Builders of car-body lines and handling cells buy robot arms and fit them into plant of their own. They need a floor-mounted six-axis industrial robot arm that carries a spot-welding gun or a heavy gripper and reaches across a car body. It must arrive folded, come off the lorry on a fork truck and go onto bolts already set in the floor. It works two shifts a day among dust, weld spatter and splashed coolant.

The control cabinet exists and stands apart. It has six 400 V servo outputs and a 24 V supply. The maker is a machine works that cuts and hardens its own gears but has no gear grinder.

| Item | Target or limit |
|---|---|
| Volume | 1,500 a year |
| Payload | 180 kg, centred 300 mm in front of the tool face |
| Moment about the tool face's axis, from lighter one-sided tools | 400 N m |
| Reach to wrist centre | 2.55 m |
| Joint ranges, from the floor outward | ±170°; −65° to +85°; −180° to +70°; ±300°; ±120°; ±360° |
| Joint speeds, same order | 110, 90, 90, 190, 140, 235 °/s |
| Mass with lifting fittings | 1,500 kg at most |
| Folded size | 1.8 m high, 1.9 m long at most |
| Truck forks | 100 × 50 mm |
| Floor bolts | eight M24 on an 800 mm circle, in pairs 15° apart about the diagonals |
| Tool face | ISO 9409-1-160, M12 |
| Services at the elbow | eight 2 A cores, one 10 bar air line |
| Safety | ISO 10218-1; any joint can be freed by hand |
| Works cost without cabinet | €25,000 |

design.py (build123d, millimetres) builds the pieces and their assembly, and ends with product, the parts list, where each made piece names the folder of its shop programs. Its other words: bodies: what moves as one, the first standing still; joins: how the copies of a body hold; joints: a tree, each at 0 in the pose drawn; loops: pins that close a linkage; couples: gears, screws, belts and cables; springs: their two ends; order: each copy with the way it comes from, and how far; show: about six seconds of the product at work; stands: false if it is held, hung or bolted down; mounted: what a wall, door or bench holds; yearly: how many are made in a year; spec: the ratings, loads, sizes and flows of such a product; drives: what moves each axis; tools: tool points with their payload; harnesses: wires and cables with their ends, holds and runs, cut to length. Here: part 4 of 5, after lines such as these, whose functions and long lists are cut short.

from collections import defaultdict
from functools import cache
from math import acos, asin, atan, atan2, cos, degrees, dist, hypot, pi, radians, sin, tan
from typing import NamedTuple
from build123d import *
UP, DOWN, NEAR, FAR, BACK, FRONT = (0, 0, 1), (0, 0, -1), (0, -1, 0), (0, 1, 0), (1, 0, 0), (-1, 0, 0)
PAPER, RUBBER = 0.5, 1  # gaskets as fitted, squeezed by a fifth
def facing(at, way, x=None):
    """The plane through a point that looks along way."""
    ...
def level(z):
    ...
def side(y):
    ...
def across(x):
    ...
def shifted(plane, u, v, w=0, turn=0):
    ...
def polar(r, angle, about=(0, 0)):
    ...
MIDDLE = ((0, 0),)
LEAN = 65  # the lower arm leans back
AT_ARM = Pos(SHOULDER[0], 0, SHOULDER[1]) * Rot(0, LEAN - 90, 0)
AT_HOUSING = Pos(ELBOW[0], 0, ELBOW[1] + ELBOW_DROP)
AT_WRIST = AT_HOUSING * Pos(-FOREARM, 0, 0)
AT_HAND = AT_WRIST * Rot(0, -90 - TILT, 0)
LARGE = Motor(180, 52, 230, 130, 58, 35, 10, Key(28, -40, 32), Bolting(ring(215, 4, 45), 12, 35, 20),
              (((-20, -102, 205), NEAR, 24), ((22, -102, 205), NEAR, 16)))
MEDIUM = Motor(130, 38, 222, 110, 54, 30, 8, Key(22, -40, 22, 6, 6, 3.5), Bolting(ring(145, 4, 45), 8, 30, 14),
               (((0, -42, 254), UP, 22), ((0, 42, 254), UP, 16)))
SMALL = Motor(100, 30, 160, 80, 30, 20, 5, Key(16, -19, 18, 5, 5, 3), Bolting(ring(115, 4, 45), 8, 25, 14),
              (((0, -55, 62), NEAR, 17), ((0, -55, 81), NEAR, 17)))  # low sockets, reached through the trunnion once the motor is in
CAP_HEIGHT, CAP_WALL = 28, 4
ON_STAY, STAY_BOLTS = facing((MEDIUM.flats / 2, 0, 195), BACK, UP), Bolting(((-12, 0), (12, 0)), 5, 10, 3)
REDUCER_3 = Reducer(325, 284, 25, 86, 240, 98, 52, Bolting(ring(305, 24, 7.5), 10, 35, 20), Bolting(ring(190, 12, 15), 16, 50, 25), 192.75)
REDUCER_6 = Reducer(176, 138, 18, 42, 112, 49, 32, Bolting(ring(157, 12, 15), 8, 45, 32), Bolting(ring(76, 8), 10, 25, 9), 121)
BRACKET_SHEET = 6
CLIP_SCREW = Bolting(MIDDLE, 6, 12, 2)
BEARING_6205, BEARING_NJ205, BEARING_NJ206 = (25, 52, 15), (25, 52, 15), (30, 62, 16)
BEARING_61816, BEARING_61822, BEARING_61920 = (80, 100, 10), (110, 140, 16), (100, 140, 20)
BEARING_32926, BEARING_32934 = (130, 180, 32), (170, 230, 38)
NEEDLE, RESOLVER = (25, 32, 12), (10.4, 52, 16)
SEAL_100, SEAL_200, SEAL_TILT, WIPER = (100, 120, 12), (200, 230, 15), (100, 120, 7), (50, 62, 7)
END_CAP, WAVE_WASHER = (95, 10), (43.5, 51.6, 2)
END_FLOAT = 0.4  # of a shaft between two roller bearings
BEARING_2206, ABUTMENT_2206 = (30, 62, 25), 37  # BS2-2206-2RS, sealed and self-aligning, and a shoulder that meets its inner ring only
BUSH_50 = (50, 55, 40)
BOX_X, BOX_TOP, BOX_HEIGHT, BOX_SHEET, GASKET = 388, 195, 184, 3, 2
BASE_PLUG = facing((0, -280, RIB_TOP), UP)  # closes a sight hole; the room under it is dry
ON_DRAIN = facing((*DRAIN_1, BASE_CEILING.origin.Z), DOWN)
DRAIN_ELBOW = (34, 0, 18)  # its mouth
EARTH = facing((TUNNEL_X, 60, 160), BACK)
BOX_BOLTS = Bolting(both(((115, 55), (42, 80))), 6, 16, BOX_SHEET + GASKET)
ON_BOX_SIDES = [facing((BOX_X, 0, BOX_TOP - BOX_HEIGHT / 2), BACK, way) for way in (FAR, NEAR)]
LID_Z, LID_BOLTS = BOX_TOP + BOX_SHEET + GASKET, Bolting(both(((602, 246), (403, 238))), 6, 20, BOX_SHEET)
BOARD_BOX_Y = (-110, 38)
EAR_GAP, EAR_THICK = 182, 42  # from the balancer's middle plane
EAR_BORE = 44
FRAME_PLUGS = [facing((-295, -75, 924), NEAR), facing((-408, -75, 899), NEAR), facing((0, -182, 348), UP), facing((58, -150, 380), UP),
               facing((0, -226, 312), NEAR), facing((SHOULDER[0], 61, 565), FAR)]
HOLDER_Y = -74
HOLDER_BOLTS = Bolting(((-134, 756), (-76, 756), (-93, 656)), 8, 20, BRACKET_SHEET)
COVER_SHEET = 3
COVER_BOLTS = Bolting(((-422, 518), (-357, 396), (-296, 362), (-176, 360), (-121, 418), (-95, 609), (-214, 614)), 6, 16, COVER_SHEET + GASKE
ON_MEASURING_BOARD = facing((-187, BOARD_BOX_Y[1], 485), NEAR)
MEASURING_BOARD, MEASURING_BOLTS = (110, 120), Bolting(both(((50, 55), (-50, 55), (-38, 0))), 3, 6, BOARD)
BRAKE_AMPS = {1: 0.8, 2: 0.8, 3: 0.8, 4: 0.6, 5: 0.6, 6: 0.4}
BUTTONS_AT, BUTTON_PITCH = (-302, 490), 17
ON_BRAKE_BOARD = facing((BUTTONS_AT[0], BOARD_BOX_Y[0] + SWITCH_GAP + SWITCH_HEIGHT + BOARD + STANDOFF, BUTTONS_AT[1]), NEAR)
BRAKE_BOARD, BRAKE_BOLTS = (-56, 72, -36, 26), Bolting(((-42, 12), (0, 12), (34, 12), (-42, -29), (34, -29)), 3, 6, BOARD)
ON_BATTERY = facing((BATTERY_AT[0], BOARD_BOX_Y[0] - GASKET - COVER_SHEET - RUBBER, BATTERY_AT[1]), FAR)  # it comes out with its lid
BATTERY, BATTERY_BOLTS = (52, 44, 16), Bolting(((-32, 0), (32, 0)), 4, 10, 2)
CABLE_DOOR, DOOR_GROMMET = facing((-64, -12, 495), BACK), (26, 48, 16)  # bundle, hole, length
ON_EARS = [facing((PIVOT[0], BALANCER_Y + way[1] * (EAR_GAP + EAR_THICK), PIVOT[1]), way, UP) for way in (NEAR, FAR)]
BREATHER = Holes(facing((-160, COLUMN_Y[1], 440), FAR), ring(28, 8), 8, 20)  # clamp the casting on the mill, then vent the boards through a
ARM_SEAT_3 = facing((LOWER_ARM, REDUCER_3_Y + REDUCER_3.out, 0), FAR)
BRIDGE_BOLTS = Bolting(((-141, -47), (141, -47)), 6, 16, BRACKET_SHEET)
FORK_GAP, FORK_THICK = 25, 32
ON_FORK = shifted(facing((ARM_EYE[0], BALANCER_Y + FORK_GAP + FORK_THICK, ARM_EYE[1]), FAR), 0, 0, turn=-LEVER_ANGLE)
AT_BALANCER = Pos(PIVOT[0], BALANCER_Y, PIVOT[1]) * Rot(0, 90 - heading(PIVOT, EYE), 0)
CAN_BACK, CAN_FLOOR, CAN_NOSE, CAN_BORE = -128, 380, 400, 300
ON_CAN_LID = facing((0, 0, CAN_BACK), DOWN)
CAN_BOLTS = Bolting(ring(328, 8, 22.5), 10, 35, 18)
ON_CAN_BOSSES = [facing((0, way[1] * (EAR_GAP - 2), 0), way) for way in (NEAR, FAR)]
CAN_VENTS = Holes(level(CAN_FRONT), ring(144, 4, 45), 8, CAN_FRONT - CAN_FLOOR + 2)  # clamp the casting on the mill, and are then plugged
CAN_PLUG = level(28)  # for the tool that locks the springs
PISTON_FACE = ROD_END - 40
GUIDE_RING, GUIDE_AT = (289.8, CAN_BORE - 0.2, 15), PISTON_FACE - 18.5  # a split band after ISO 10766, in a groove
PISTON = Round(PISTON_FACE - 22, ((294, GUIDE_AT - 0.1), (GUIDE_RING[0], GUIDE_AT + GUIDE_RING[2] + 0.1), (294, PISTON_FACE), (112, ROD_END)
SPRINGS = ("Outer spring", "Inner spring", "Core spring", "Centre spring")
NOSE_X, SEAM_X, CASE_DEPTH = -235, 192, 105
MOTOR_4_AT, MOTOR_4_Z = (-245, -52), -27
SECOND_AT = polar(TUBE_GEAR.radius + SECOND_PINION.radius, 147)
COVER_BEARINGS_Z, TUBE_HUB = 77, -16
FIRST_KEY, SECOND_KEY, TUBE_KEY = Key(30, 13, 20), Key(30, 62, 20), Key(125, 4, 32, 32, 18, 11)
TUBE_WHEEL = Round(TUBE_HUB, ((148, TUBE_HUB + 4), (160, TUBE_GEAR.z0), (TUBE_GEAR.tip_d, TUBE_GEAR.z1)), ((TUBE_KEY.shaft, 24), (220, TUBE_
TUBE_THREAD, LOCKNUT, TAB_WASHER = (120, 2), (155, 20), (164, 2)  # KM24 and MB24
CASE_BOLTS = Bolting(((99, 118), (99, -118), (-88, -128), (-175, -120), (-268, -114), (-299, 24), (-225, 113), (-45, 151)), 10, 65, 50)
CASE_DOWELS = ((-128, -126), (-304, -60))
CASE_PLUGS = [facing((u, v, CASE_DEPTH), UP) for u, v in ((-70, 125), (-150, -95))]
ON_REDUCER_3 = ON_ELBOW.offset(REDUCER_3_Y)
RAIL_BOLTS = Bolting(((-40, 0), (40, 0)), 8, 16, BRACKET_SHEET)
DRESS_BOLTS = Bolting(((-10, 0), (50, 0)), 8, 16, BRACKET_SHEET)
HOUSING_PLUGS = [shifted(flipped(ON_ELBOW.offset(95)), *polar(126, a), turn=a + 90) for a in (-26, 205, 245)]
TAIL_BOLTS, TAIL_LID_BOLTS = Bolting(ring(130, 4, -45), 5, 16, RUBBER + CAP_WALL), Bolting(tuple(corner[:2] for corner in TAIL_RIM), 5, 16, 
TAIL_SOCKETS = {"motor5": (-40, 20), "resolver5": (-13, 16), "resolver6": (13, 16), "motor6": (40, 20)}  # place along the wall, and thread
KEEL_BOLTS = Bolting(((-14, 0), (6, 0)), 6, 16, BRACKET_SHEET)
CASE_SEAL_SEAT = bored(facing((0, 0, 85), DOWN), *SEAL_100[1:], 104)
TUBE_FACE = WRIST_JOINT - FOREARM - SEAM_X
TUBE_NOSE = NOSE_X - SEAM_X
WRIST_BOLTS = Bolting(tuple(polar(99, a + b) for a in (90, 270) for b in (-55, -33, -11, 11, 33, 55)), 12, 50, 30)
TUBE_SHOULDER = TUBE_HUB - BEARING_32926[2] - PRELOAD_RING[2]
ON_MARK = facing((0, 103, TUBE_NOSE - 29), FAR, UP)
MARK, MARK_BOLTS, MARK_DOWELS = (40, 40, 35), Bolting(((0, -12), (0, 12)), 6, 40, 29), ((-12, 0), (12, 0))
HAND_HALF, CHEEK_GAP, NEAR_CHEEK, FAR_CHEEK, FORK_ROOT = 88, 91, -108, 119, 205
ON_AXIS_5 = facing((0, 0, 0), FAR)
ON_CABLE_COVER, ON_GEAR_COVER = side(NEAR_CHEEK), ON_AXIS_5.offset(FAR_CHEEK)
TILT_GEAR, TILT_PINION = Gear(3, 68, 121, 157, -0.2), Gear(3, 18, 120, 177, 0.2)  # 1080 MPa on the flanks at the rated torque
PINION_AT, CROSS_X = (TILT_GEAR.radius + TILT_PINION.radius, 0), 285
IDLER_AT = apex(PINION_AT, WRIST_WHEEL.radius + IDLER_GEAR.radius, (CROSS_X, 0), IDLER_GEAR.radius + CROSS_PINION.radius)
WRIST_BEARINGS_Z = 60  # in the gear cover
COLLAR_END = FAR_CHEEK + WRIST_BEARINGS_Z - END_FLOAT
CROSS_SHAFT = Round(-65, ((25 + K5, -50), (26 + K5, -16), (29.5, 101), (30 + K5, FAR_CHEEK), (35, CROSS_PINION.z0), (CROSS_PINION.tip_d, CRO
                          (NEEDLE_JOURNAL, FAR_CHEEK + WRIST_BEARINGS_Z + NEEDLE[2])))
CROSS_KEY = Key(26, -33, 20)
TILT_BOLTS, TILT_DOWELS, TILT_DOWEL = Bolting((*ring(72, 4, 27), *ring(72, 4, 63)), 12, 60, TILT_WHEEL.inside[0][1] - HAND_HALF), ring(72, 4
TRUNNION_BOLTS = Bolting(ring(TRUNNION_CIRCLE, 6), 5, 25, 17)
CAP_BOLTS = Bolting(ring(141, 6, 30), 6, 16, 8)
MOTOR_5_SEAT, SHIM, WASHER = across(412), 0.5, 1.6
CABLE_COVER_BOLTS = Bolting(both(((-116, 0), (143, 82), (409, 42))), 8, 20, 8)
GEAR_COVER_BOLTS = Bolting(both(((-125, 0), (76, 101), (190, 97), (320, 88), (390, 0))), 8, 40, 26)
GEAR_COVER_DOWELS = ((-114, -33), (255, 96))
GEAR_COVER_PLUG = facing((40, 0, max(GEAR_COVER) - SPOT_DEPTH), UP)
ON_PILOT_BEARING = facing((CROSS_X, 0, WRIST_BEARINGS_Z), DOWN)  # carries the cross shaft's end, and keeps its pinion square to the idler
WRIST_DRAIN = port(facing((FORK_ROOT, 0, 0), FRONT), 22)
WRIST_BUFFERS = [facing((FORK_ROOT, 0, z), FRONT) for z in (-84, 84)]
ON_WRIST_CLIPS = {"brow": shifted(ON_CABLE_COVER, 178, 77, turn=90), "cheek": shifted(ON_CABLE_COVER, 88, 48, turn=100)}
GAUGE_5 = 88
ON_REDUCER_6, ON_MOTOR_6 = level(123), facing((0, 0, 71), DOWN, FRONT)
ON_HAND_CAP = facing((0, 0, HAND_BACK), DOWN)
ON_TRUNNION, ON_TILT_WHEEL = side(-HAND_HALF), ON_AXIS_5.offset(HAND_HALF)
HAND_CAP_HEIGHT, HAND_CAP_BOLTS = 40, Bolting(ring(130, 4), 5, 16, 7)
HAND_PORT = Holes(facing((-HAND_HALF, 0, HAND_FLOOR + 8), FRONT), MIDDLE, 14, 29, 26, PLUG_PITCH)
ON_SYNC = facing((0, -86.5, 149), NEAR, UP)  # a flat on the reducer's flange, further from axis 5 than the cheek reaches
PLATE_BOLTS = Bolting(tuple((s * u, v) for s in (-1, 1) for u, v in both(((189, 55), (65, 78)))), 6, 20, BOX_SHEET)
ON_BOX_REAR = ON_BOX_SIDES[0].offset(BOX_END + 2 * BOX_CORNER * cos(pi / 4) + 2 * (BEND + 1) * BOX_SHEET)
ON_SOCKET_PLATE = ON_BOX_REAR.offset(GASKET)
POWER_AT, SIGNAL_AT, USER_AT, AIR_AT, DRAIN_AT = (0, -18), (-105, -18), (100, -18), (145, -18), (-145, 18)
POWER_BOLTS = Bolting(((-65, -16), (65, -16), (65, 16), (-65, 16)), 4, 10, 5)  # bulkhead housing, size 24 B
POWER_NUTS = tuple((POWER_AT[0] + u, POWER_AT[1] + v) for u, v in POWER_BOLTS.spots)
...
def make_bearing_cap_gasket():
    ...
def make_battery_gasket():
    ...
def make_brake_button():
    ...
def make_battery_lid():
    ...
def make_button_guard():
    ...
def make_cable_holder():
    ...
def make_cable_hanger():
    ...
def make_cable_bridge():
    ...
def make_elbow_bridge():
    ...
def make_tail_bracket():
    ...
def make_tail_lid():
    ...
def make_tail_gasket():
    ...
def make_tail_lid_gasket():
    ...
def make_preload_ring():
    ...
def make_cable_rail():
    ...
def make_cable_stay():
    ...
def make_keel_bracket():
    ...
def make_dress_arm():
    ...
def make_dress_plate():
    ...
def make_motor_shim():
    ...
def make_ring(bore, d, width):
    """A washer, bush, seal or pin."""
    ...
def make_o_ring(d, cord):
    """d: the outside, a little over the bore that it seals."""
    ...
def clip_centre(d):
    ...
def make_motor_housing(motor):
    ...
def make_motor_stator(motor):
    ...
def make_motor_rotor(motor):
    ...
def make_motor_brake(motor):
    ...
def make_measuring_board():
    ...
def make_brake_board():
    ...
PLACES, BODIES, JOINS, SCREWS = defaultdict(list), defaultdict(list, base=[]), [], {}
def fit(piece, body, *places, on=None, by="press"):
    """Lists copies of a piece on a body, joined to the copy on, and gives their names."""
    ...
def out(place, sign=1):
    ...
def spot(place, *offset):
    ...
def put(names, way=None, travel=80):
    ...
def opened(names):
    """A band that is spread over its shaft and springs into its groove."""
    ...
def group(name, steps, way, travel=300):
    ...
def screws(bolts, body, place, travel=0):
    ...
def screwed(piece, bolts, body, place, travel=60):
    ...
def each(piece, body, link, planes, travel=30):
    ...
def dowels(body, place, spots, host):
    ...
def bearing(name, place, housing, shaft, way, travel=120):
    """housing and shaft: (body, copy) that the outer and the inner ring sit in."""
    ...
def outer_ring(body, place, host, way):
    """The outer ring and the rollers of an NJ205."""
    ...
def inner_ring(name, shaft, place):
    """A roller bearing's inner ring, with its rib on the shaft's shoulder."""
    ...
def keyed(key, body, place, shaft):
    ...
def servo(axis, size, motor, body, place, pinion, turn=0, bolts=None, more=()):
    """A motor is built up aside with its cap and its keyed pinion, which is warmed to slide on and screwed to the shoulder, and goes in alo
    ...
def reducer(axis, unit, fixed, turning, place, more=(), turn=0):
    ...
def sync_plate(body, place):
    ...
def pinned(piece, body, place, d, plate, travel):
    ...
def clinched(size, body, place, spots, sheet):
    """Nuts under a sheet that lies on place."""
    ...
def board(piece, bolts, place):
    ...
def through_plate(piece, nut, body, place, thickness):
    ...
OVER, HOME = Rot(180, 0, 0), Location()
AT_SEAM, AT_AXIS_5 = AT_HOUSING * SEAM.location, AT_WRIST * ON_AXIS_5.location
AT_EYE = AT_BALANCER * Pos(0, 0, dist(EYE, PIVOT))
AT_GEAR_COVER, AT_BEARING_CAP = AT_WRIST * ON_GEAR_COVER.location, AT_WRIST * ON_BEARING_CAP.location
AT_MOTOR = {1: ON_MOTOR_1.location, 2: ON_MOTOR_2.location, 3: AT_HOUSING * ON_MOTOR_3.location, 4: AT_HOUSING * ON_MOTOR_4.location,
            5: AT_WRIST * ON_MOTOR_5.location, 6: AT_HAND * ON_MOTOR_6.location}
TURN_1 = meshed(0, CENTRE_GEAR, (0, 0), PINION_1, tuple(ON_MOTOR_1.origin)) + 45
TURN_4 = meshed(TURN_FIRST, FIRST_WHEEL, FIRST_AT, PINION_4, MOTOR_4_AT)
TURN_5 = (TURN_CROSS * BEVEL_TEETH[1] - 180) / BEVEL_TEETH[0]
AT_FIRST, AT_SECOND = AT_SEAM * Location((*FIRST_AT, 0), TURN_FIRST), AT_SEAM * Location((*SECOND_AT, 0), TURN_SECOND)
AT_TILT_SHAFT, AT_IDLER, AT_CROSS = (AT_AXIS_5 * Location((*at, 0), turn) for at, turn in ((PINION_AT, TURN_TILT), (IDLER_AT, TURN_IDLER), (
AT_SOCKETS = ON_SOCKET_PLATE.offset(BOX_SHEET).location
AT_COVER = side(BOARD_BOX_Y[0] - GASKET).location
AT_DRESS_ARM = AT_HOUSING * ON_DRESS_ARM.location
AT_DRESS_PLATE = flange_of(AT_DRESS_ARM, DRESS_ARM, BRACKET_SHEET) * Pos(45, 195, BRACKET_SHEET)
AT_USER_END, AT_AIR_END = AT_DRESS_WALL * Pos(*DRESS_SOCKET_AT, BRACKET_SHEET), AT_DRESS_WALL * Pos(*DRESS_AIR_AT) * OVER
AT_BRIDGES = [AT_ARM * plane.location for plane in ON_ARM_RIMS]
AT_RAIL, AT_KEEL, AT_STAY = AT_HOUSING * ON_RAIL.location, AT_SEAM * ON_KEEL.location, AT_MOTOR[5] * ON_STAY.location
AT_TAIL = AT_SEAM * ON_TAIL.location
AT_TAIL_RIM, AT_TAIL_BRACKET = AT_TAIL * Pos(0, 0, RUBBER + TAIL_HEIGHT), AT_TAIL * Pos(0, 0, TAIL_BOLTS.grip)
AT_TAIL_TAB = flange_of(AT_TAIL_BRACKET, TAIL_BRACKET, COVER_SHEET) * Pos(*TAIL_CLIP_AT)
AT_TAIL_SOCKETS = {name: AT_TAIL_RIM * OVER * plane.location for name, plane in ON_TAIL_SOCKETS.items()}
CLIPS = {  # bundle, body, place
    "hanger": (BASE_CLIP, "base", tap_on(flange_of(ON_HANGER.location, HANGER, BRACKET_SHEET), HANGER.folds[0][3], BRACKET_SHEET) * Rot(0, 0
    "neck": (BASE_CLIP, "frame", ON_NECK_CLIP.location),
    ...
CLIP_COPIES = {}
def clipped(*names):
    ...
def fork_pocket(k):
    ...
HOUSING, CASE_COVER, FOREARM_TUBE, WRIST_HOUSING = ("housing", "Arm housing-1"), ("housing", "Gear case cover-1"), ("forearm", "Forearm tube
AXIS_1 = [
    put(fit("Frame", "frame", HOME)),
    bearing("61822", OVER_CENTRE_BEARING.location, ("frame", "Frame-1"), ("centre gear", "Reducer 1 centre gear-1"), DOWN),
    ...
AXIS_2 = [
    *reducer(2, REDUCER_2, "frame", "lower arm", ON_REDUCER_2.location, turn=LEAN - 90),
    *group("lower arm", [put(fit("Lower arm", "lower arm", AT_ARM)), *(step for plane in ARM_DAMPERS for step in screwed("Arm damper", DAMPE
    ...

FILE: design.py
BALANCER = [
    put(fit("Balancer housing", "balancer", AT_BALANCER)),
    put(fit("Bush 50", "balancer", AT_BALANCER * Pos(0, 0, CAN_NOSE - WIPER[2] - BUSH_50[2]), on="Balancer housing-1"), out(AT_BALANCER)),
    put(fit("Rod wiper", "balancer", AT_BALANCER * Pos(0, 0, CAN_NOSE - WIPER[2]), on="Balancer housing-1"), out(AT_BALANCER)),
    *(bearing("BS2-2206", AT_BALANCER * plane.offset(-BEARING_2206[2]).location, ("balancer", "Balancer housing-1"), ("frame", None), plane.z_dir) for plane in ON_CAN_BOSSES),
    put(fit("Gauge bung", "balancer", *(AT_BALANCER * shifted(CAN_VENTS.plane, *at).location for at in CAN_VENTS.spots), on="Balancer housing-1"), out(AT_BALANCER), 15),
    *(put(fit(spring, "balancer", AT_EYE * Pos(0, 0, PISTON_FACE)), out(AT_BALANCER, -1), 500) for spring in SPRINGS),
    *group("piston", [put(fit("Balancer rod", "rod", AT_EYE)), put(fit("Piston", "rod", AT_EYE), out(AT_EYE, -1)),
                      put(fit("Piston nut", "rod", AT_EYE * Pos(0, 0, PISTON.inside[0][1]) * OVER), out(AT_EYE, -1)),
                      opened(fit("Guide ring", "rod", AT_EYE * Pos(0, 0, GUIDE_AT)))], out(AT_EYE, -1), 800),
    *group("eye", [put(fit("Rod eye", "rod", AT_EYE)), bearing("BS2-2206", AT_EYE * side(BEARING_2206[2] / 2).location, ("rod", None), ("lower arm", "Eye pin-1"), FAR),
                   *(put(fit("Eye spacer", "lower arm", AT_EYE * facing((0, 0, 0), way).location, on="Eye pin-1"), way) for way in (NEAR, FAR))], out(AT_EYE), 60),
    *screwed("Balancer lid", CAN_BOLTS._replace(spots=CAN_BOLTS.spots[1:-1]), "balancer", AT_BALANCER * ON_CAN_LID.location),
    *each("Cable guide", "balancer", AT_BALANCER, [ON_CAN_LID.offset(CAN_BOLTS.grip)]),
    screws(GUIDE_BOLTS, "balancer", AT_BALANCER * ON_CAN_LID.location),
    *each("Oil plug", "balancer", AT_BALANCER * ON_CAN_LID.location, [CAN_PLUG]),
]


def countershaft(name, place, key, wheel_from, more=()):
    shaft = (f"{name.lower()} shaft", f"{name} shaft-1")
    return group(shaft[0], [put(fit(f"{name} shaft", shaft[0], place)), keyed(key, shaft[0], place, shaft[1]), put(fit(f"{name} wheel", shaft[0], place, on=shaft[1]), wheel_from), *more], BACK)

UPPER_ARM = [
    put(fit("Arm housing", "housing", AT_HOUSING)),
    bearing("32934", AT_SEAM * Pos(0, 0, TUBE_NOSE + 56) * OVER, HOUSING, FOREARM_TUBE, FRONT),
    put(fit("Shaft seal 200", "housing", AT_SEAM * Pos(0, 0, TUBE_NOSE + 1), on=HOUSING[1]), FRONT),
    put(fit("Forearm tube", "forearm", AT_SEAM), FRONT, 600),
    put(fit("Preload ring", "forearm", AT_SEAM * Pos(0, 0, TUBE_SHOULDER)), BACK, 170),
    bearing("32926", AT_SEAM * Pos(0, 0, TUBE_HUB - BEARING_32926[2]), HOUSING, FOREARM_TUBE, BACK, 170),
    bearing("6205", AT_FIRST * Pos(0, 0, -BEARING_6205[2]), HOUSING, ("first shaft", "First shaft-1"), BACK),
    outer_ring("housing", AT_SEAM * Pos(*SECOND_AT, -BEARING_NJ205[2]), HOUSING[1], BACK),
    put(fit("Tube key", "forearm", AT_SEAM * TUBE_KEY.floor.location), FAR, 14),
    put(fit("Tube wheel", "forearm", AT_SEAM, on=FOREARM_TUBE[1]), BACK, 140),
    put(fit("Tab washer", "forearm", AT_SEAM * Pos(0, 0, TUBE_WHEEL.inside[0][1])), BACK, 110),  # its outer tab is bent once the nut is set
    put(fit("Locknut", "forearm", AT_SEAM * Pos(0, 0, TUBE_WHEEL.inside[0][1] + TAB_WASHER[1])), BACK, 110),
    *countershaft("First", AT_FIRST, FIRST_KEY, FRONT),
    *countershaft("Second", AT_SECOND, SECOND_KEY, BACK, [inner_ring("NJ205", "Second shaft", AT_SECOND * seat) for seat in (OVER, Pos(0, 0, COVER_BEARINGS_Z - END_FLOAT))]),
    bearing("6205", AT_FIRST * Pos(0, 0, COVER_BEARINGS_Z), ("housing", None), ("first shaft", "First shaft-1"), BACK),
    put(fit("Wave washer", "housing", AT_FIRST * Pos(0, 0, COVER_BEARINGS_Z + BEARING_6205[2])), BACK),
    dowels("housing", AT_SEAM, CASE_DOWELS, HOUSING[1]),
    put(fit("Gear case gasket", "housing", AT_SEAM), BACK, 130),
    *group("gear case cover", [put(fit("Gear case cover", "housing", AT_SEAM)), put(fit("Shaft seal 100", "housing", AT_SEAM * CASE_SEAL_SEAT.plane.offset(-SEAL_100[2]).location, on=CASE_COVER[1]), FRONT, 120),
                               outer_ring("housing", AT_SEAM * Pos(*SECOND_AT, COVER_BEARINGS_Z), CASE_COVER[1], FRONT)], BACK),
    screws(CASE_BOLTS, "housing", AT_SEAM),
    *each("Taper plug M20", "housing", AT_SEAM, CASE_PLUGS),
    put(fit("Tube grommet", "forearm", AT_SEAM * Pos(0, 0, CASE_DEPTH), on=FOREARM_TUBE[1]), BACK, 30),
    *each("Taper plug M20", "housing", AT_HOUSING, HOUSING_PLUGS),
    *reducer(3, REDUCER_3, "housing", "lower arm", AT_HOUSING * ON_REDUCER_3.location, turn=LEAN - 90),
    *servo(3, "Large", LARGE, "housing", AT_MOTOR[3], ("Reducer 3 input gear", AT_MOTOR[3])),
    *servo(4, "Medium", MEDIUM, "housing", AT_MOTOR[4], ("Axis 4 pinion", AT_SEAM * Location((*MOTOR_4_AT, 0), TURN_4)), -TURN_4),
    dowels("forearm", AT_SEAM * ON_MARK.location, MARK_DOWELS, FOREARM_TUBE[1]),
    *screwed("Calibration block", MARK_BOLTS, "forearm", AT_SEAM * ON_MARK.location),
]

HAND_UNIT = [
    put(fit("Tilt housing", "hand", AT_HAND)),
    *reducer(6, REDUCER_6, "hand", "flange", AT_HAND * ON_REDUCER_6.location),
    put(fit("Tool flange", "flange", AT_HAND), out(AT_HAND)),
    screws(REDUCER_6.carrier_bolts, "flange", AT_HAND * ON_REDUCER_6.offset(REDUCER_6.out).location),
    *servo(6, "Small", SMALL, "hand", AT_MOTOR[6], ("Reducer 6 input gear", AT_MOTOR[6])),
    *each("Hand cap gasket", "hand", AT_HAND, [ON_HAND_CAP], 50),
    *screwed("Hand cap", HAND_CAP_BOLTS, "hand", AT_HAND * ON_HAND_CAP.offset(RUBBER).location),
    *each("Taper plug", "hand", AT_HAND, [HAND_PORT.plane.offset(-1)]),
    *sync_plate("hand", AT_HAND * ON_SYNC.location),
]

WRIST = [
    put(fit("Wrist housing", "forearm", AT_WRIST)),
    *each("Damper", "forearm", AT_WRIST, WRIST_BUFFERS),
    *each("Taper plug M20", "forearm", AT_WRIST, [WRIST_DRAIN.plane]),
    put(fit("Tilt seal", "forearm", AT_AXIS_5 * Pos(0, 0, CHEEK_GAP + 0.5), on=WRIST_HOUSING[1]), FAR),
    *group("hand", HAND_UNIT, out(AT_HAND)),
    bearing("61920", AT_GEAR_COVER * Pos(0, 0, -BEARING_61920[2]), WRIST_HOUSING, ("hand", "Tilt wheel-1"), FAR),
    outer_ring("forearm", AT_GEAR_COVER * Pos(*PINION_AT, -BEARING_NJ205[2]), WRIST_HOUSING[1], FAR),
    put(fit("Tilt dowel", "hand", *(AT_HAND * ON_TILT_WHEEL.location * Pos(*at, -TILT_DOWEL[1] / 2) for at in TILT_DOWELS), on="Tilt housing-1"), FAR),
    put(fit("Tilt wheel", "hand", AT_HAND * ON_AXIS_5.location), FAR),
    screws(TILT_BOLTS, "hand", AT_HAND * ON_TILT_WHEEL.location),
    put(fit("End cap", "hand", AT_HAND * ON_AXIS_5.offset(TILT_GEAR.z1 - END_CAP[1]).location, on="Tilt wheel-1"), FAR),
    bearing("61816", AT_AXIS_5 * Pos(0, 0, NEAR_CHEEK), WRIST_HOUSING, ("hand", "Trunnion-1"), NEAR),
    *screwed("Trunnion", TRUNNION_BOLTS, "hand", AT_HAND * ON_TRUNNION.location),
    put(fit("Gauge bung", "forearm", AT_WRIST * shifted(ON_CABLE_COVER, -GAUGE_5, 0).location, on=WRIST_HOUSING[1]), NEAR, 15),
    put(fit("Needle bearing", "forearm", AT_GEAR_COVER * Pos(*IDLER_AT, -NEEDLE[2]), on=WRIST_HOUSING[1]), FAR),
    put(fit("Bearing NJ206 outer ring", "forearm", AT_GEAR_COVER * Pos(CROSS_X, 0, -BEARING_NJ206[2]), on=WRIST_HOUSING[1]), FAR),
    *group("tilt shaft", [put(fit("Tilt shaft", "tilt shaft", AT_TILT_SHAFT)), put(fit("Wrist wheel", "tilt shaft", AT_TILT_SHAFT, on="Tilt shaft-1"), FAR),
                          *(inner_ring("NJ205", "Tilt shaft", AT_TILT_SHAFT * seat) for seat in (Pos(0, 0, FAR_CHEEK) * OVER, Pos(0, 0, COLLAR_END)))], FAR),
    *group("cross shaft", [put(fit("Cross shaft", "cross shaft", AT_CROSS)), inner_ring("NJ206", "Cross shaft", AT_CROSS * Pos(0, 0, FAR_CHEEK) * OVER),
                           keyed(CROSS_KEY, "cross shaft", AT_CROSS, "Cross shaft-1")], FAR),
    *group("idler", [put(fit("Idler", "idler", AT_IDLER)), inner_ring("NJ205", "Idler", AT_IDLER * Pos(0, 0, COLLAR_END))], FAR),
    put(fit("Bevel wheel", "cross shaft", AT_CROSS * OVER, on="Cross shaft-1"), NEAR, 130),
    put(fit("Shim ring", "cross shaft", AT_CROSS * Pos(0, 0, CROSS_SHAFT.outside[0][1])), NEAR),
    put(fit("Bearing cap gasket", "forearm", AT_BEARING_CAP), NEAR),
    *group("bearing cap", [put(fit("Bearing cap", "forearm", AT_BEARING_CAP)),
                           bearing("6205", AT_CROSS * Pos(0, 0, CROSS_SHAFT.start), ("forearm", "Bearing cap-1"), ("cross shaft", "Cross shaft-1"), FAR)], NEAR),
    screws(CAP_BOLTS, "forearm", AT_BEARING_CAP),
    dowels("forearm", AT_GEAR_COVER, GEAR_COVER_DOWELS, WRIST_HOUSING[1]),
    put(fit("Wrist gear gasket", "forearm", AT_GEAR_COVER), FAR),
    *group("wrist gear cover", [put(fit("Wrist gear cover", "forearm", AT_GEAR_COVER)),
                                *(outer_ring("forearm", AT_GEAR_COVER * Pos(*at, WRIST_BEARINGS_Z), "Wrist gear cover-1", NEAR) for at in (PINION_AT, IDLER_AT)),
                                put(fit("Needle bearing", "forearm", AT_GEAR_COVER * Pos(ON_PILOT_BEARING.origin), on="Wrist gear cover-1"), NEAR)], FAR),
    screws(GEAR_COVER_BOLTS, "forearm", AT_GEAR_COVER),
    *each("Oil plug", "forearm", AT_GEAR_COVER, [GEAR_COVER_PLUG]),
    put(fit("Motor shim", "forearm", AT_WRIST * MOTOR_5_SEAT.location), BACK, 120),
    *servo(5, "Medium", MEDIUM, "forearm", AT_MOTOR[5], ("Bevel pinion", AT_WRIST * across(CROSS_X).location * Rot(0, 0, TURN_5)), TURN_5, MEDIUM.bolts._replace(grip=MEDIUM.bolts.grip + WASHER),
           [put(fit("Washer M8", "forearm", *(AT_MOTOR[5] * Pos(*at, MEDIUM.bolts.grip) for at in MEDIUM.bolts.spots)), BACK, 260)]),
    *screwed("Cable stay", STAY_BOLTS, "forearm", AT_STAY),
    clinched(6, "forearm", AT_STAY * Pos(*STAY_CLIP_AT, STAY_BOLTS.grip) * OVER, MIDDLE, "Cable stay-1"),
    *clipped("stay", *ON_WRIST_CLIPS, "hub"),
]


def box_side(k):
    """A side takes its nuts before it is welded on."""
    wall = fit("Box side", "base", ON_BOX_SIDES[k].location, on=("Box floor-1", "Box side-1")[k], by="weld")
    nuts = [at for at in PLATE_BOLTS.spots if at[0] * (1, -1)[k] > 0]
    return group(f"box side {k + 1}", [put(wall), clinched(6, "base", ON_BOX_REAR.offset(-BOX_SHEET).location, nuts, wall[0])], UP)


BOX = [
    put(fit("Box floor", "base", Pos(0, 0, BOX_TOP - BOX_HEIGHT - BOX_SHEET))),
    *box_side(0),
    *box_side(1),
    *group("box rim", [put(fit("Box rim", "base", Pos(0, 0, BOX_TOP), on="Box side-1", by="weld")), clinched(6, "base", Pos(0, 0, BOX_TOP), LID_BOLTS.spots, "Box rim-1")], UP),
]
JOINS += [["Box side-2", other, "weld"] for other in ("Box floor-1", "Box rim-1")]

AT_BATTERY_LID = AT_COVER * Pos(0, 0, COVER_SHEET + RUBBER)
BATTERY_UNIT = [
    put(fit("Battery lid", "frame", AT_BATTERY_LID)),
    put(fit("Clinch stud", "frame", *(ON_BATTERY.location * Pos(*at, -BATTERY_LID_BOLTS.grip) for at in BATTERY_BOLTS.spots), on="Battery lid-1"), NEAR, 15),
    put(fit("Battery", "frame", ON_BATTERY.location), FAR, 20),
    put(fit("Lock nut M4", "frame", *(ON_BATTERY.location * Pos(*at, BATTERY_BOLTS.grip) for at in BATTERY_BOLTS.spots)), FAR, 20),
]

TAIL_STEPS = {name: through_plate(f"Wrist {name[:-1]} socket", f"Panel nut M{d}", "housing", AT_TAIL_SOCKETS[name], CAP_WALL) for name, (_, d) in TAIL_SOCKETS.items()}
TAIL = [
    put(fit("Tail gasket", "housing", AT_TAIL), BACK),
    *group("tail box", [put(fit("Tail box", "housing", AT_TAIL_RIM * OVER)), *(step for steps in TAIL_STEPS.values() for step in steps)], BACK),
    screws(TAIL_BOLTS._replace(spots=TAIL_BOLTS.spots[:2]), "housing", AT_TAIL, 100),
    *group("tail bracket", [put(fit("Tail bracket", "housing", AT_TAIL_BRACKET)), clinched(6, "housing", AT_TAIL_TAB * Pos(0, 0, COVER_SHEET) * OVER, MIDDLE, "Tail bracket-1"), *clipped("tail")], BACK),
    screws(TAIL_BRACKET_BOLTS, "housing", AT_TAIL, 100),
]

# Screws are class 12.9. Every thread without a lock of its own is set with threadlocker, and every plug, the balancer's lid and the wrist's flange with sealant.
ORDER = [
    *group("axis 1", AXIS_1, None),
    *servo(1, "Large", LARGE, "frame", AT_MOTOR[1], ("Axis 1 pinion", AT_MOTOR[1] * Rot(0, 0, TURN_1)), TURN_1),
    *each("Oil plug", "frame", HOME, FRAME_PLUGS[:4]),
    *each("Sight plug", "frame", HOME, FRAME_PLUGS[4:5]),
    *each("Drain plug", "frame", HOME, FRAME_PLUGS[5:]),
    *each("Sight plug", "base", HOME, [BASE_PLUG]),
    *AXIS_2,
    *group("balancer", BALANCER, out(AT_BALANCER, -1), 900),  # closed under a press, and held at this length by a jack screw in the lid
    *(step for plane in ON_EARS for step in pinned("Pivot pin", "frame", plane.location, EAR_BORE, EAR_THICK, 70)),
    *each("Set screw", "frame", HOME, ON_EARS),  # blank the pins' pulling threads
    *pinned("Eye pin", "lower arm", AT_ARM * ON_FORK.location, BEARING_2206[0], FORK_THICK, 190),
    *group("upper arm", UPPER_ARM, NEAR),
    screws(REDUCER_3.carrier_bolts, "lower arm", AT_ARM * ARM_SEAT_3.location),
    dowels("forearm", AT_SEAM * Pos(0, 0, TUBE_FACE) * OVER, ((99, 0),), FOREARM_TUBE[1]),
    *group("wrist", WRIST, FRONT, 400),
    *({"put": screws(WRIST_BOLTS._replace(spots=[at for at in WRIST_BOLTS.spots if at[1] * way > 0]), "forearm", AT_SEAM * Pos(0, 0, TUBE_FACE))["put"], "path": [[60, 0, 0], [0, 0, 150 * way]]} for way in (-1, 1)),
    *board("Measuring board", MEASURING_BOLTS, ON_MEASURING_BOARD.location),
    put(fit("Vent membrane", "frame", BREATHER.plane.location, on="Frame-1", by="glue"), FAR, 10),
    *TAIL,
    *(step for name, place in zip(BRIDGES, AT_BRIDGES) for step in screwed(name, BRIDGE_BOLTS, "lower arm", place)),
    *screwed("Cable rail", RAIL_BOLTS, "housing", AT_RAIL),
    *screwed("Keel bracket", KEEL_BOLTS, "housing", AT_KEEL),
    *screwed("Dress arm", DRESS_BOLTS, "housing", AT_DRESS_ARM),
    *screwed("Dress plate", DRESS_PLATE_BOLTS, "housing", AT_DRESS_PLATE),
    *through_plate("User connector", "Panel nut M25", "housing", AT_USER_END, BRACKET_SHEET),
    *through_plate("Air coupling", "Panel nut M20", "housing", AT_AIR_END, BRACKET_SHEET),
    put(fit("Earth washer", "base", EARTH.location), BACK, 20),
    screws(CLIP_SCREW._replace(grip=WASHER), "base", EARTH.location),
    *each("Tunnel gasket", "base", HOME, [ON_BOX_SIDES[0].offset(-GASKET)]),
    *group("box", BOX, BACK),
    *({"put": screws(BOX_BOLTS, "base", plane.offset(-GASKET).location)["put"], "path": [[80, 0, 0], [0, 0, 200]]} for plane in ON_BOX_SIDES),
    *each("Plate gasket", "base", HOME, [ON_BOX_REAR]),
    *group("socket plate", [put(fit("Socket plate", "base", ON_SOCKET_PLATE.location)), clinched(4, "base", ON_SOCKET_PLATE.location, POWER_NUTS, "Socket plate-1"),
                            *screwed("Power socket", POWER_BOLTS, "base", AT_SOCKETS * Pos(*POWER_AT)),
                            *(step for at in (SIGNAL_AT, USER_AT) for step in through_plate("Round socket", "Panel nut M25", "base", AT_SOCKETS * Pos(*at), BOX_SHEET)),
                            *(step for kind, at in (("Air", AIR_AT), ("Drain", DRAIN_AT)) for step in through_plate(f"{kind} coupling", "Panel nut M20", "base", AT_SOCKETS * Pos(*at), BOX_SHEET))], BACK),
    *clipped("hanger", "neck"),
    *group("cable holder", [put(fit("Cable holder", "frame", side(HOLDER_Y).location)), *clipped("holder")], UP, 90),
    screws(HOLDER_BOLTS, "frame", side(HOLDER_Y).location),
    *clipped("balancer", "shoulder", "elbow", "rail", "keel"),
    put(fit("Tail lid gasket", "housing", AT_TAIL_RIM), BACK),
    put(fit("Tail lid", "housing", AT_TAIL_RIM * Pos(0, 0, GASKET)), BACK),
    screws(TAIL_LID_BOLTS, "housing", AT_TAIL_RIM),
    screws(PLATE_BOLTS, "base", ON_SOCKET_PLATE.location),
    *each("Lid gasket", "base", HOME, [level(LID_Z - GASKET)]),
    *screwed("Box lid", LID_BOLTS, "base", Pos(0, 0, LID_Z)),
    *board("Brake board", BRAKE_BOLTS, ON_BRAKE_BOARD.location),
    put(fit("Door grommet", "frame", CABLE_DOOR.location, on="Frame-1"), BACK, 20),
    *group("board cover", [put(fit("Board cover", "frame", AT_COVER)), clinched(4, "frame", AT_COVER, COVER_NUTS, "Board cover-1"),
                           put(fit("Board gasket", "frame", side(BOARD_BOX_Y[0]).location, on="Board cover-1", by="glue"), FAR, 12)], NEAR, 12),
    screws(COVER_BOLTS, "frame", side(BOARD_BOX_Y[0]).location),
    put(fit("Battery gasket", "frame", AT_COVER * Pos(0, 0, COVER_SHEET)), NEAR, 12),
    *group("battery", BATTERY_UNIT, NEAR, 40),
    screws(BATTERY_LID_BOLTS, "frame", AT_BATTERY_LID),
    put(fit("Brake button", "frame", *(AT_COVER * Pos(*at, -BUTTON[0][1]) for at in BUTTON_SPOTS)), NEAR, 12),  # each gives 1 mm with the membrane
    *screwed("Button guard", GUARD_BOLTS, "frame", AT_COVER * Pos(*BUTTONS_AT, COVER_SHEET)),
    put(fit("Service bung", "frame", AT_COVER * Pos(*SERVICE_AT)), NEAR),
    *each("Wrist cable gasket", "forearm", AT_WRIST, [ON_CABLE_COVER], 60),
    *screwed("Wrist cable cover", CABLE_COVER_BOLTS, "forearm", AT_WRIST * ON_CABLE_COVER.location),
    *(step for k in range(4) for step in fork_pocket(k)),
]

# ---------------------------------------------------------------- the wiring
# The controller's cabinet, with the fuses of all rails, is left out; they end at the sockets of the base.
# Power socket:  six 400 V drive outputs, U V W and earth for each motor (13.5, 20, 19, 7.3, 6 and 5 A at the drives' ratings);
#                RELEASE, 24 V 4 A, which the cabinet's stop chain cuts together with the drives, so that all brakes close;
#                +24V_PUSH, 24 V 4 A, for the release buttons; BRAKE_WATCH, on which the cabinet cuts that rail if a brake is fed without its order.
#                Both rails pass the brake board, whose outputs come back to the box and are spliced to the brake pair in each motor's cable.
# Signal socket: +24V, 0.3 A, and the RS-485 bus of the measuring board, which reads each motor's resolver and thermistor
#                through a screened cable of four twisted pairs. The 10.8 V battery keeps the turn counts.
# User socket and air coupling: eight cores of 2 A and a 10 bar hose, to the dress plate under the elbow.
# The motor cables' screens lie on the shells of their plugs. Each signal cable's screen has a drain wire, which passes every plug on a pin of its own.
# Through axis 1 the cables hang untied, and are of the grade that bears 360 degrees a metre each way.
# The jacketed cables of motors 5 and 6 end at the tail box. From there, inside closed metal, go fine-stranded singles and thin screened pairs,
# which bear 540 degrees a metre each way: axis 4 twists them by 420, and axis 5 only bends them.

MOTORS = {1: LARGE, 2: LARGE, 3: LARGE, 4: MEDIUM, 5: MEDIUM, 6: SMALL}
MOTOR_CORES, BRAKE_CORE = {1: 4, 2: 6, 3: 6, 4: 1.5, 5: 1, 6: 0.75}, 0.5  # mm2
JACKETS = {0.75: 7.5, 1: 8, 1.5: 9, 4: 12, 6: 14}  # the brake pair lies in the gaps between the four large cores
MOTOR_AMPS = {1: 13.5, 2: 20, 3: 19, 4: 7.3, 5: 6, 6: 5}
MOTOR_PLUGS = {LARGE: ("M23 6", "M17 9"), MEDIUM: ("M17 6", "M12 12"), SMALL: ("Mini-Fit 2x3", "Micro-Fit 2x5")}  # the six-pole inserts are for 630 V
CONTACTS = {"M23 6": {"mm2": 6}}  # 2 mm pins with the largest crimp barrel
PHASES = (("U", 1, "black"), ("V", 4, "brown"), ("W", 6, "grey"))
COLOURS = ("white", "brown", "green", "yellow", "grey", "pink", "blue", "red", "black", "violet")
BUS_NETS = ("+24V", "GND", "BUS_A", "BUS_B", "GND")
BRAKE_RAILS = {"+24V_PUSH": 4, "0V": 4, "BRAKE_WATCH": 0.01, "RELEASE": 4}
BRAKE_NETS = (*list(BRAKE_RAILS)[:3], *(f"BRAKE{axis}" for axis in MOTORS), "RELEASE")


def turned_to(place, way):
    return [round(v, 6) for v in (place * Pos(*way)).position - place.position]


def end(on, by, place, at, way, **more):
    return {"on": on, "by": by, "at": spot(place, *at), "out": turned_to(place, way), **more}


def motor_ends(*axes):
    return {f"{kind}{axis}": end(BODIES[f"rotor {axis}"][0].replace("rotor", "housing"), plug, AT_MOTOR[axis], at, way, keyed="numbered sleeve", **CONTACTS.get(plug, {}))
            for axis in axes for kind, plug, (at, way, _) in zip(("motor", "resolver"), MOTOR_PLUGS[MOTORS[axis]], MOTORS[axis].sockets)}


def holds(*names):
    return {name: {"by": CLIP_COPIES[name], "at": spot(CLIPS[name][2] * clip_centre(CLIPS[name][0])), "along": turned_to(CLIPS[name][2], FAR), "after": CLIP_COPIES[name]} for name in names}


def led(place, *points):
    return [spot(place, *point) for point in points]


def tied(*via):
    return {"via": list(via), "cover": "ties"}


def braided(*via):
    return {"via": list(via), "cover": "braid"}


def tail_end(name, by, z, way, **more):
    return end(TAIL_STEPS[name][0]["put"][0], by, AT_TAIL_SOCKETS[name], (0, 0, z), way, **more)


def resolver_nets(axis):
    return ("EXC_A" if axis < 4 else "EXC_B", "GND", f"SIN{axis}", "GND", f"COS{axis}", "GND", f"PTC{axis}", "GND", "GND")


def motor_cores(axis):
    """Net, pin, colour, size and current."""
    size, brake = MOTOR_CORES[axis], (BRAKE_CORE, BRAKE_AMPS[axis])
    return [*((f"{phase}{axis}", pin, colour, size, MOTOR_AMPS[axis]) for phase, pin, colour in PHASES), ("PE", 3, "green-yellow", size, 0),
            (f"BRAKE{axis}", 2, "red", *brake), ("0V", 5, "blue", *brake)]


def cable(kind, start, to, cores, **more):
    return {"kind": kind, "from": start, "to": to, "cores": [[net, str(a), str(b), colour, amps] for net, a, b, colour, amps in cores], **more}


def signal_cables(nets, size, start, to, drains, make="twisted pairs"):
    """The last net is the screens'. drains: for each cable, the pins that its drain wires join, two to a pin at most."""
    cores = [(net, k, k, colour, 0.3 if net == "+24V" else 0.05) for k, (net, colour) in enumerate(zip(nets[:-1], COLOURS), 1)]
    count = len(cores) // len(drains)
    return [cable(f"{count}x{size} screened robot cable, {make}, 600 V", start, to, [*cores[k * count:(k + 1) * count], *((nets[-1], *pins, "screen", 0.05) for pins in screen)])
            for k, screen in enumerate(drains)]


def motor_cable(axis):
    return cable(f"4x{MOTOR_CORES[axis]}+2x{BRAKE_CORE} screened robot cable, 600 V", "jackets", f"motor{axis}",
                 [(net, 10 * axis + pin, pin, f"{colour} {size} mm2", amps) for net, pin, colour, size, amps in motor_cores(axis)], d=JACKETS[MOTOR_CORES[axis]])


def stripped_cores(axis):
    """In the box, phases and earth go on to the socket, and the brake pair to its splices."""
    return [[net, f"jackets.{10 * axis + pin}", SPLICES.get(net, f"power.{4 * axis - k}"), f"{size} mm2 600 V {colour}", amps] for k, (net, pin, colour, size, amps) in enumerate(motor_cores(axis))]


def wrist_wires(axis, start, to):
    """Fine-stranded singles, which bear the twist of axis 4 and the bending of axis 5 best."""
    sizes = 4 * ["AWG18" if axis == 5 else "AWG20"] + 2 * ["AWG22"]
    return [[net, f"{start}.{pin}", f"{to}.{pin}", f"{size} flex 600 V {colour}", amps] for (net, pin, colour, _, amps), size in zip(motor_cores(axis), sizes)]


POWER_PINS = {str(k + 1): spot(AT_SOCKETS * Pos(*POWER_AT), (k // 4 - 3.5) * 13, (k % 4 - 1.5) * 8, -14) for k in range(29)}  # the last is the earth
RAIL_PINS = {net: f"power.{k}" for k, net in enumerate(BRAKE_RAILS, 4 * len(MOTORS) + 1)}
SPLICES = {net: f"splices.{k}" for k, net in enumerate(("0V", *(f"BRAKE{axis}" for axis in MOTORS)), 1)}
BRAKE_LOOM = [(net, k, k, COLOURS[k - 1], BRAKE_RAILS.get(net) or BRAKE_AMPS[int(net[-1])]) for k, net in enumerate(BRAKE_NETS, 1)]

MAIN_HARNESS = {
    "name": "Main",
    "after": "@socket plate",
    "ends": {
        "power": end("Power socket-1", "ferrule", AT_SOCKETS, (*POWER_AT, -14), DOWN, row=FAR, pins=POWER_PINS),
        "jackets": {"by": "strip", "at": [410, 0, 85], "along": BACK},
        "splices": {"by": "splice", "at": [510, -75, 135], "along": NEAR},
        "signal": end("Round socket-1", "ferrule", AT_SOCKETS, (*SIGNAL_AT, -14), DOWN, row=FAR, pitch=3),
        "user": end("Round socket-2", "ferrule", AT_SOCKETS, (*USER_AT, -14), DOWN, row=FAR, pitch=2.5),
        "air": end("Air coupling-2", "fitting", AT_SOCKETS, (*AIR_AT, -30), DOWN),
        "earth": end("Earth washer-1", "ring M6", EARTH.location, (0, 0, 0), NEAR, row=BACK),
        "brakes": {"board": "Brake board-1", "ref": "J1"},
        "bus": {"board": "Measuring board-1", "ref": "J7"},
        **{f"channel{axis}": {"board": "Measuring board-1", "ref": f"J{axis}", "after": "Measuring board-1", "keyed": "numbered sleeve"} for axis in MOTORS},
        **motor_ends(1, 2, 3, 4),
        **{name: tail_end(name, MOTOR_PLUGS[MEDIUM][name.startswith("resolver")], 16, UP, keyed="numbered sleeve") for name in TAIL_SOCKETS},
        "tool signals": end("User connector-1", "mould", AT_USER_END, (0, 0, 124), UP),
        "tool air": end("Air coupling-1", "fitting", AT_AIR_END, (0, 0, -30), DOWN),
    },

    "holds": {
        **holds("hanger", "neck", "holder", "balancer", "shoulder", "elbow", "rail", "keel"),
        "cores": {"at": [455, 0, 85], "along": BACK},
        "fork": {"at": [8, -32, 670], "along": [0.1, -0.3, 1]},
        "door": {"by": "Door grommet-1", "at": spot(CABLE_DOOR.location, 0, 0, -7), "along": FRONT, "after": "Door grommet-1"},
        "boards": {"at": spot(CABLE_DOOR.location, 0, 0, -40), "along": FRONT},
        "dress": {"at": spot(AT_HOUSING, -282, -162, -285), "along": [0.2, 0.1, -1]},
    },
    "runs": [
        tied("power", 125, "cores", 45, "jackets", 159, "hanger"),
        ["cores", 115, "splices"],
        ["signal", 355, "hanger"],
        ["user", 350, "hanger"],
        ["air", 360, "hanger"],
        ["power", 235, "earth"],
        ["hanger", 790, [90, 0, 60], [0, 0, 170], [0, 0, 420], "neck"],
        ["neck", 100, "fork", 91, "holder"],
        {"via": ["fork", 250, [5, -62, 590], [-5, -35, 515], "door", 33, "boards"], "cover": "shrink"},  # its glue fills the bundle, so that the grommet seals
        ["boards", 165, [-160, -85, 482], "brakes"],
        ["boards", 130, "bus"],
        *(["boards", length, f"channel{axis}"] for axis, length in zip(MOTORS, (157, 160, 160, 155, 157, 162))),
        ["fork", 400, [-15, -95, 650], [-40, -180, 620], "motor1"],
        ["fork", 340, [-10, -100, 680], [-20, -215, 650], [20, -240, 595], "resolver1"],
        ["fork", 650, [-25, -90, 600], [-72, -140, 535], [-145, -195, 470], [-235, -255, 460], [-320, -310, 530], "motor2"],
        ["fork", 605, [-25, -100, 615], [-72, -145, 555], [-141, -195, 490], [-220, -255, 482], [-285, -310, 545], "resolver2"],
        tied("holder", 775, [50, -48, 835], [160, -20, 830], [290, 30, 790], [420, 110, 800], "balancer"),
        tied("balancer", 1320, [410, 370, 830], [150, 460, 790], [-130, 530, 760], [-290, 500, 775], "shoulder"),
        tied("shoulder", 1260, *led(AT_ARM, (40, 290, 10), (250, 270, 50), (800, 305, 10), (1020, 335, 0)), "elbow"),
        tied("elbow", 1305, *led(AT_HOUSING, (-15, 598, -170), (-120, 565, 30), (-215, 200, 150), (-215, -30, 170), (-205, -140, 135)), "rail"),
        ["rail", 360, *led(AT_HOUSING, (-225, -150, -70), (-230, -120, -170)), "motor3"],
        ["rail", 365, *led(AT_HOUSING, (-240, -150, -70), (-245, -120, -190)), "resolver3"],
        ["rail", 350, *led(AT_HOUSING, (-230, -180, -40), (-225, -235, -40)), "motor4"],
        ["rail", 240, *led(AT_HOUSING, (-210, -195, -45), (-190, -240, -90)), "resolver4"],
        tied("rail", 615, *led(AT_HOUSING, (-195, -180, -70), (-110, -200, -155), (40, -200, -180)), "keel"),
        *(["keel", 190, name] for name in TAIL_SOCKETS),
        tied("rail", 350, *led(AT_HOUSING, (-265, -170, -60), (-288, -170, -180)), "dress"),
        ["dress", 260, *led(AT_HOUSING, (-224, -130, -376)), "tool signals"],
        ["dress", 390, *led(AT_HOUSING, (-243, -120, -400), (-140, -100, -445)), "tool air"],
    ],
    "wires": [
        *(core for axis in MOTORS for core in stripped_cores(axis)),
        *([net, f"jackets.{k}", (RAIL_PINS | SPLICES)[net], f"0.75 mm2 600 V {colour}", amps] for net, k, _, colour, amps in BRAKE_LOOM),
        ["0V", SPLICES["0V"], RAIL_PINS["0V"], "0.75 mm2 600 V blue", 4],
        ["PE", "power.29", "earth.1", "4 mm2 green-yellow"],
    ],
    "cables": [
        *map(motor_cable, MOTORS),
        *(lead for axis in MOTORS for lead in signal_cables(resolver_nets(axis), 0.25, f"channel{axis}", f"resolver{axis}", [[(9, 9), (9, 10)] if axis > 4 else [(9, 9)]])),
        cable("10x0.75 robot cable, 600 V", "jackets", "brakes", BRAKE_LOOM),
        *signal_cables(BUS_NETS, 0.25, "signal", "bus", [[(5, 5)]]),
        cable("8x0.75 robot cable", "user", "tool signals", [(f"USER{k + 1}", k + 1, k + 1, colour, 2) for k, colour in enumerate(COLOURS[:8])], d=10),
        {"kind": "orange PU hose", "d": 10, "from": "air", "to": "tool air", "finish": "orange plastic"},
    ],
}

WRIST_HARNESS = {  # laid and clipped on the open wrist; its tail is drawn through the forearm tube as the wrist goes on, and its pins are then set in the tail box's sockets
    "name": "Wrist",
    "after": "Cable stay-1",
    "ends": {**{f"tail {name}": tail_end(name, "ferrule", -10, DOWN, row=BACK, pitch=1.5 if name.startswith("resolver") else 3, after="@tail box") for name in TAIL_SOCKETS}, **motor_ends(5, 6)},
    "holds": holds("tail", "stay", *ON_WRIST_CLIPS, "hub"),
    "runs": [
        *([f"tail {name}", 95 if name.startswith("motor") else 85, "tail"] for name in TAIL_SOCKETS),
        braided("tail", 715, *led(AT_HOUSING, (250, 0, 0), (-200, 10, 5)), "stay"),
        ["stay", 105, "motor5"],
        ["stay", 95, "resolver5"],
        braided("stay", 695, *led(AT_WRIST, (725, 0, 0), (660, -73, 0), (600, -72, 0), (470, -74, 0), (420, -95, 0), (380, -120, 5), (280, -122, 45)), "brow"),
        braided("brow", 185, *led(AT_WRIST, (140, -117, 63), (85, -117, 87), (48, -117, 58)), "cheek"),
        braided("cheek", 425, *led(AT_WRIST, (153, -118, 22), (160, -119, -30), (90, -120, -68), (15, -121, -68)), "hub"),
        ["hub", 120, *led(AT_WRIST, (0, -123, 30), (3, -108, 2)), "motor6"],
        ["hub", 122, *led(AT_WRIST, (0, -125, 34), (8, -108, 8)), "resolver6"],
    ],
    "wires": [wire for axis in (5, 6) for wire in wrist_wires(axis, f"tail motor{axis}", f"motor{axis}")],
    "cables": [pair for axis in (5, 6) for pair in signal_cables(resolver_nets(axis), 0.14, f"tail resolver{axis}", f"resolver{axis}", 2 * [[(9, 9)], [(10, 10)]], "twisted pair in FEP")],
}

DRAIN_HOSE = {
    "name": "Drain hose",
    "after": "@socket plate",
    "ends": {"elbow": end("Drain elbow-1", "fitting", ON_DRAIN.location, DRAIN_ELBOW, BACK), "coupling": end("Drain coupling-1", "fitting", AT_SOCKETS, (*DRAIN_AT, -30), DOWN)},
    "runs": [["elbow", 490, [340, -70, 128], "coupling"]],
    "cables": [{"kind": "black PU hose for oil", "d": 12, "from": "elbow", "to": "coupling"}],
}

BATTERY_LEAD = {
    "name": "Battery lead",
    "after": "Measuring board-1",
    "ends": {"cells": end("Battery-1", "JST XH 2", ON_BATTERY.location, (12, 0, BATTERY[2]), UP, row=BACK), "board": {"board": "Measuring board-1", "ref": "J8"}},
    "runs": [{"via": ["cells", 190, [-235, -55, 405], [-205, -35, 445], "board"], "cover": "twisted"}],
    "wires": [["VBAT", "cells.1", "board.1", "AWG24 red", 0.05], ["GND", "cells.2", "board.2", "AWG24 black", 0.05]],
}

BONDING_LEAD = {  # lies coiled on the box until it goes to the cell's earth bar
    "name": "Bonding lead",
    "ends": {"lid": end("Box lid-1", "ring M6", HOME, (*LID_BOLTS.spots[0], LID_Z + BOX_SHEET), FRONT, row=UP), "cell": {"by": "open", "at": [670, 165, 208], "out": [-0.5, -1, 0]}},
    "runs": [{"via": ["lid", 695, *([*polar(120, angle, (520, 130)), 208] for angle in range(100, 360, 40)), "cell"], "dressed": True}],
    "wires": [["PE", "lid.1", "cell.1", "4 mm2 green-yellow"]],
}

HARNESSES = [MAIN_HARNESS, WRIST_HARNESS, DRAIN_HOSE, BATTERY_LEAD, BONDING_LEAD]

# ---------------------------------------------------------------- the assembly

if __name__ == "__main__":
    def copies(name, piece):
        return [place * piece for place in PLACES[name]]

    assembly = Compound(children=[
        *copies("Base", make_base()),  # Base
        *copies("Frame", make_frame()),  # Frame
        *copies("Lower arm", make_lower_arm()),  # Lower arm
        *copies("Arm housing", make_arm_housing()),  # Arm housing
        *copies("Gear case cover", make_gear_case_cover()),  # Gear case cover
        *copies("Forearm tube", make_forearm_tube()),  # Forearm tube
        *copies("Wrist housing", make_wrist_housing()),  # Wrist housing
        *copies("Tilt housing", make_tilt_housing()),  # Tilt housing
        *copies("Balancer housing", make_balancer_housing()),  # Balancer housing
        *copies("Balancer lid", make_balancer_lid()),  # Balancer lid
        *copies("Rod eye", make_rod_eye()),  # Rod eye
        *copies("Piston", make_piston()),  # Piston
        *copies("Wrist cable cover", make_wrist_cable_cover()),  # Wrist cable cover
        *copies("Wrist gear cover", make_wrist_gear_cover()),  # Wrist gear cover
        *copies("Large motor cap", make_large_motor_cap()),  # Large motor cap
        *copies("Medium motor cap", make_medium_motor_cap()),  # Medium motor cap
        *copies("Hand cap", make_hand_cap()),  # Hand cap
        *copies("Tail box", make_tail_box()),  # Tail box
        *copies("Tail lid", make_tail_lid()),  # Tail lid
        *copies("Tail bracket", make_tail_bracket()),  # Tail bracket
        *copies("Axis 1 pinion", make_axis_1_pinion()),  # Axis 1 pinion
        *copies("Axis 4 pinion", make_axis_4_pinion()),  # Axis 4 pinion
        *copies("First wheel", make_first_wheel()),  # First wheel
        *copies("First shaft", make_first_shaft()),  # First shaft
        *copies("Second wheel", make_second_wheel()),  # Second wheel
        *copies("Second shaft", make_second_shaft()),  # Second shaft
        *copies("Tube wheel", make_tube_wheel()),  # Tube wheel
        *copies("Cross shaft", make_cross_shaft()),  # Cross shaft
        *copies("Idler", make_idler()),  # Idler
        *copies("Wrist wheel", make_wrist_wheel()),  # Wrist wheel
        *copies("Tilt shaft", make_tilt_shaft()),  # Tilt shaft
        *copies("Tilt wheel", make_tilt_wheel()),  # Tilt wheel
        *copies("Tool flange", make_tool_flange()),  # Tool flange
        *copies("Trunnion", make_trunnion()),  # Trunnion
        *copies("Bearing cap", make_bearing_cap()),  # Bearing cap
        *copies("Cable sleeve", make_cable_sleeve()),  # Cable sleeve
        *copies("Preload ring", make_preload_ring()),  # Preload ring
        *copies("Stop pin", make_stop_pin()),  # Stop pin
        *copies("Pivot pin", make_pivot_pin()),  # Pivot pin
        *copies("Eye pin", make_eye_pin()),  # Eye pin
        *copies("Eye spacer", make_eye_spacer()),  # Eye spacer
        *copies("Balancer rod", make_balancer_rod()),  # Balancer rod
        *copies("Outer spring", make_outer_spring()),  # Outer spring
        *copies("Inner spring", make_inner_spring()),  # Inner spring
        *copies("Core spring", make_core_spring()),  # Core spring
        *copies("Centre spring", make_centre_spring()),  # Centre spring
        *copies("Button guard", make_button_guard()),  # Button guard
        *copies("Arm damper", make_arm_damper()),  # Arm damper
        *copies("Stop sleeve", make_stop_sleeve()),  # Stop sleeve
        *copies("Rest pad", make_rest_pad()),  # Rest pad
        *copies("Brake button", make_brake_button()),  # Brake button
        *copies("Board gasket", make_board_gasket()),  # Board gasket
        *copies("Battery gasket", make_battery_gasket()),  # Battery gasket
        *copies("Lid gasket", make_lid_gasket()),  # Lid gasket
        *copies("Plate gasket", make_plate_gasket()),  # Plate gasket
        *copies("Tunnel gasket", make_tunnel_gasket()),  # Tunnel gasket
        *copies("Large cap gasket", make_large_cap_gasket()),  # Large cap gasket
        *copies("Medium cap gasket", make_medium_cap_gasket()),  # Medium cap gasket
        *copies("Hand cap gasket", make_hand_cap_gasket()),  # Hand cap gasket
        *copies("Tail gasket", make_tail_gasket()),  # Tail gasket
        *copies("Tail lid gasket", make_tail_lid_gasket()),  # Tail lid gasket
        *copies("Wrist cable gasket", make_wrist_cable_gasket()),  # Wrist cable gasket
        *copies("Gear case gasket", make_gear_case_gasket()),  # Gear case gasket
        *copies("Wrist gear gasket", make_wrist_gear_gasket()),  # Wrist gear gasket
        *copies("Bearing cap gasket", make_bearing_cap_gasket()),  # Bearing cap gasket
        *copies("Fork pocket", make_fork_pocket()),  # Fork pocket
        *copies("Pocket foot", make_pocket_foot()),  # Pocket foot
        *copies("Cable holder", make_cable_holder()),  # Cable holder
        *copies("Cable bridge", make_cable_bridge()),  # Cable bridge
        *copies("Elbow bridge", make_elbow_bridge()),  # Elbow bridge
        *copies("Cable guide", make_cable_guide()),  # Cable guide
        *copies("Board cover", make_board_cover()),  # Board cover
        *copies("Battery lid", make_battery_lid()),  # Battery lid
        *copies("Box side", make_box_side()),  # Box side
        *copies("Box floor", make_box_floor()),  # Box floor
        *copies("Box rim", make_box_rim()),  # Box rim
        *copies("Socket plate", make_socket_plate()),  # Socket plate
        *copies("Box lid", make_box_lid()),  # Box lid
        *copies("Cable hanger", make_cable_hanger()),  # Cable hanger
        *copies("Cable rail", make_cable_rail()),  # Cable rail
        *copies("Cable stay", make_cable_stay()),  # Cable stay
        *copies("Keel bracket", make_keel_bracket()),  # Keel bracket
        *copies("Dress arm", make_dress_arm()),  # Dress arm
        *copies("Dress plate", make_dress_plate()),  # Dress plate
        *copies("Calibration block", make_calibration_block()),  # Calibration block
        *copies("Motor shim", make_motor_shim()),  # Motor shim
        *copies("Sync plate", make_sync_plate()),  # Sync plate
        *copies("Measuring board", make_measuring_board()),  # Measuring board
        *copies("Brake board", make_brake_board()),  # Brake board
        *copies("Large motor housing", make_motor_housing(LARGE)),  # Large motor housing
        *copies("Large motor stator", make_motor_stator(LARGE)),  # Large motor stator
        *copies("Large motor rotor", make_motor_rotor(LARGE)),  # Large motor rotor
        *copies("Large motor brake", make_motor_brake(LARGE)),  # Large motor brake
        *copies("Large motor bearing", make_ring(LARGE.journal, 2 * LARGE.journal, 14)),  # Large motor bearing
        *copies("Large motor resolver", make_ring(*RESOLVER)),  # Large motor resolver
        *copies("Large motor O-ring", make_o_ring(LARGE.pilot + 0.5, 2)),  # Large motor O-ring
        *copies("Medium motor housing", make_motor_housing(MEDIUM)),  # Medium motor housing
        *copies("Medium motor stator", make_motor_stator(MEDIUM)),  # Medium motor stator
        *copies("Medium motor rotor", make_motor_rotor(MEDIUM)),  # Medium motor rotor
        *copies("Medium motor brake", make_motor_brake(MEDIUM)),  # Medium motor brake
        *copies("Medium motor bearing", make_ring(MEDIUM.journal, 2 * MEDIUM.journal, 14)),  # Medium motor bearing
        *copies("Medium motor resolver", make_ring(*RESOLVER)),  # Medium motor resolver
        *copies("Medium motor O-ring", make_o_ring(MEDIUM.pilot + 0.5, 2)),  # Medium motor O-ring
        *copies("Small motor housing", make_motor_housing(SMALL)),  # Small motor housing
        *copies("Small motor stator", make_motor_stator(SMALL)),  # Small motor stator
        *copies("Small motor rotor", make_motor_rotor(SMALL)),  # Small motor rotor
        *copies("Small motor brake", make_motor_brake(SMALL)),  # Small motor brake
        *copies("Small motor bearing", make_ring(SMALL.journal, 2 * SMALL.journal, 14)),  # Small motor bearing
        *copies("Small motor resolver", make_ring(*RESOLVER)),  # Small motor resolver
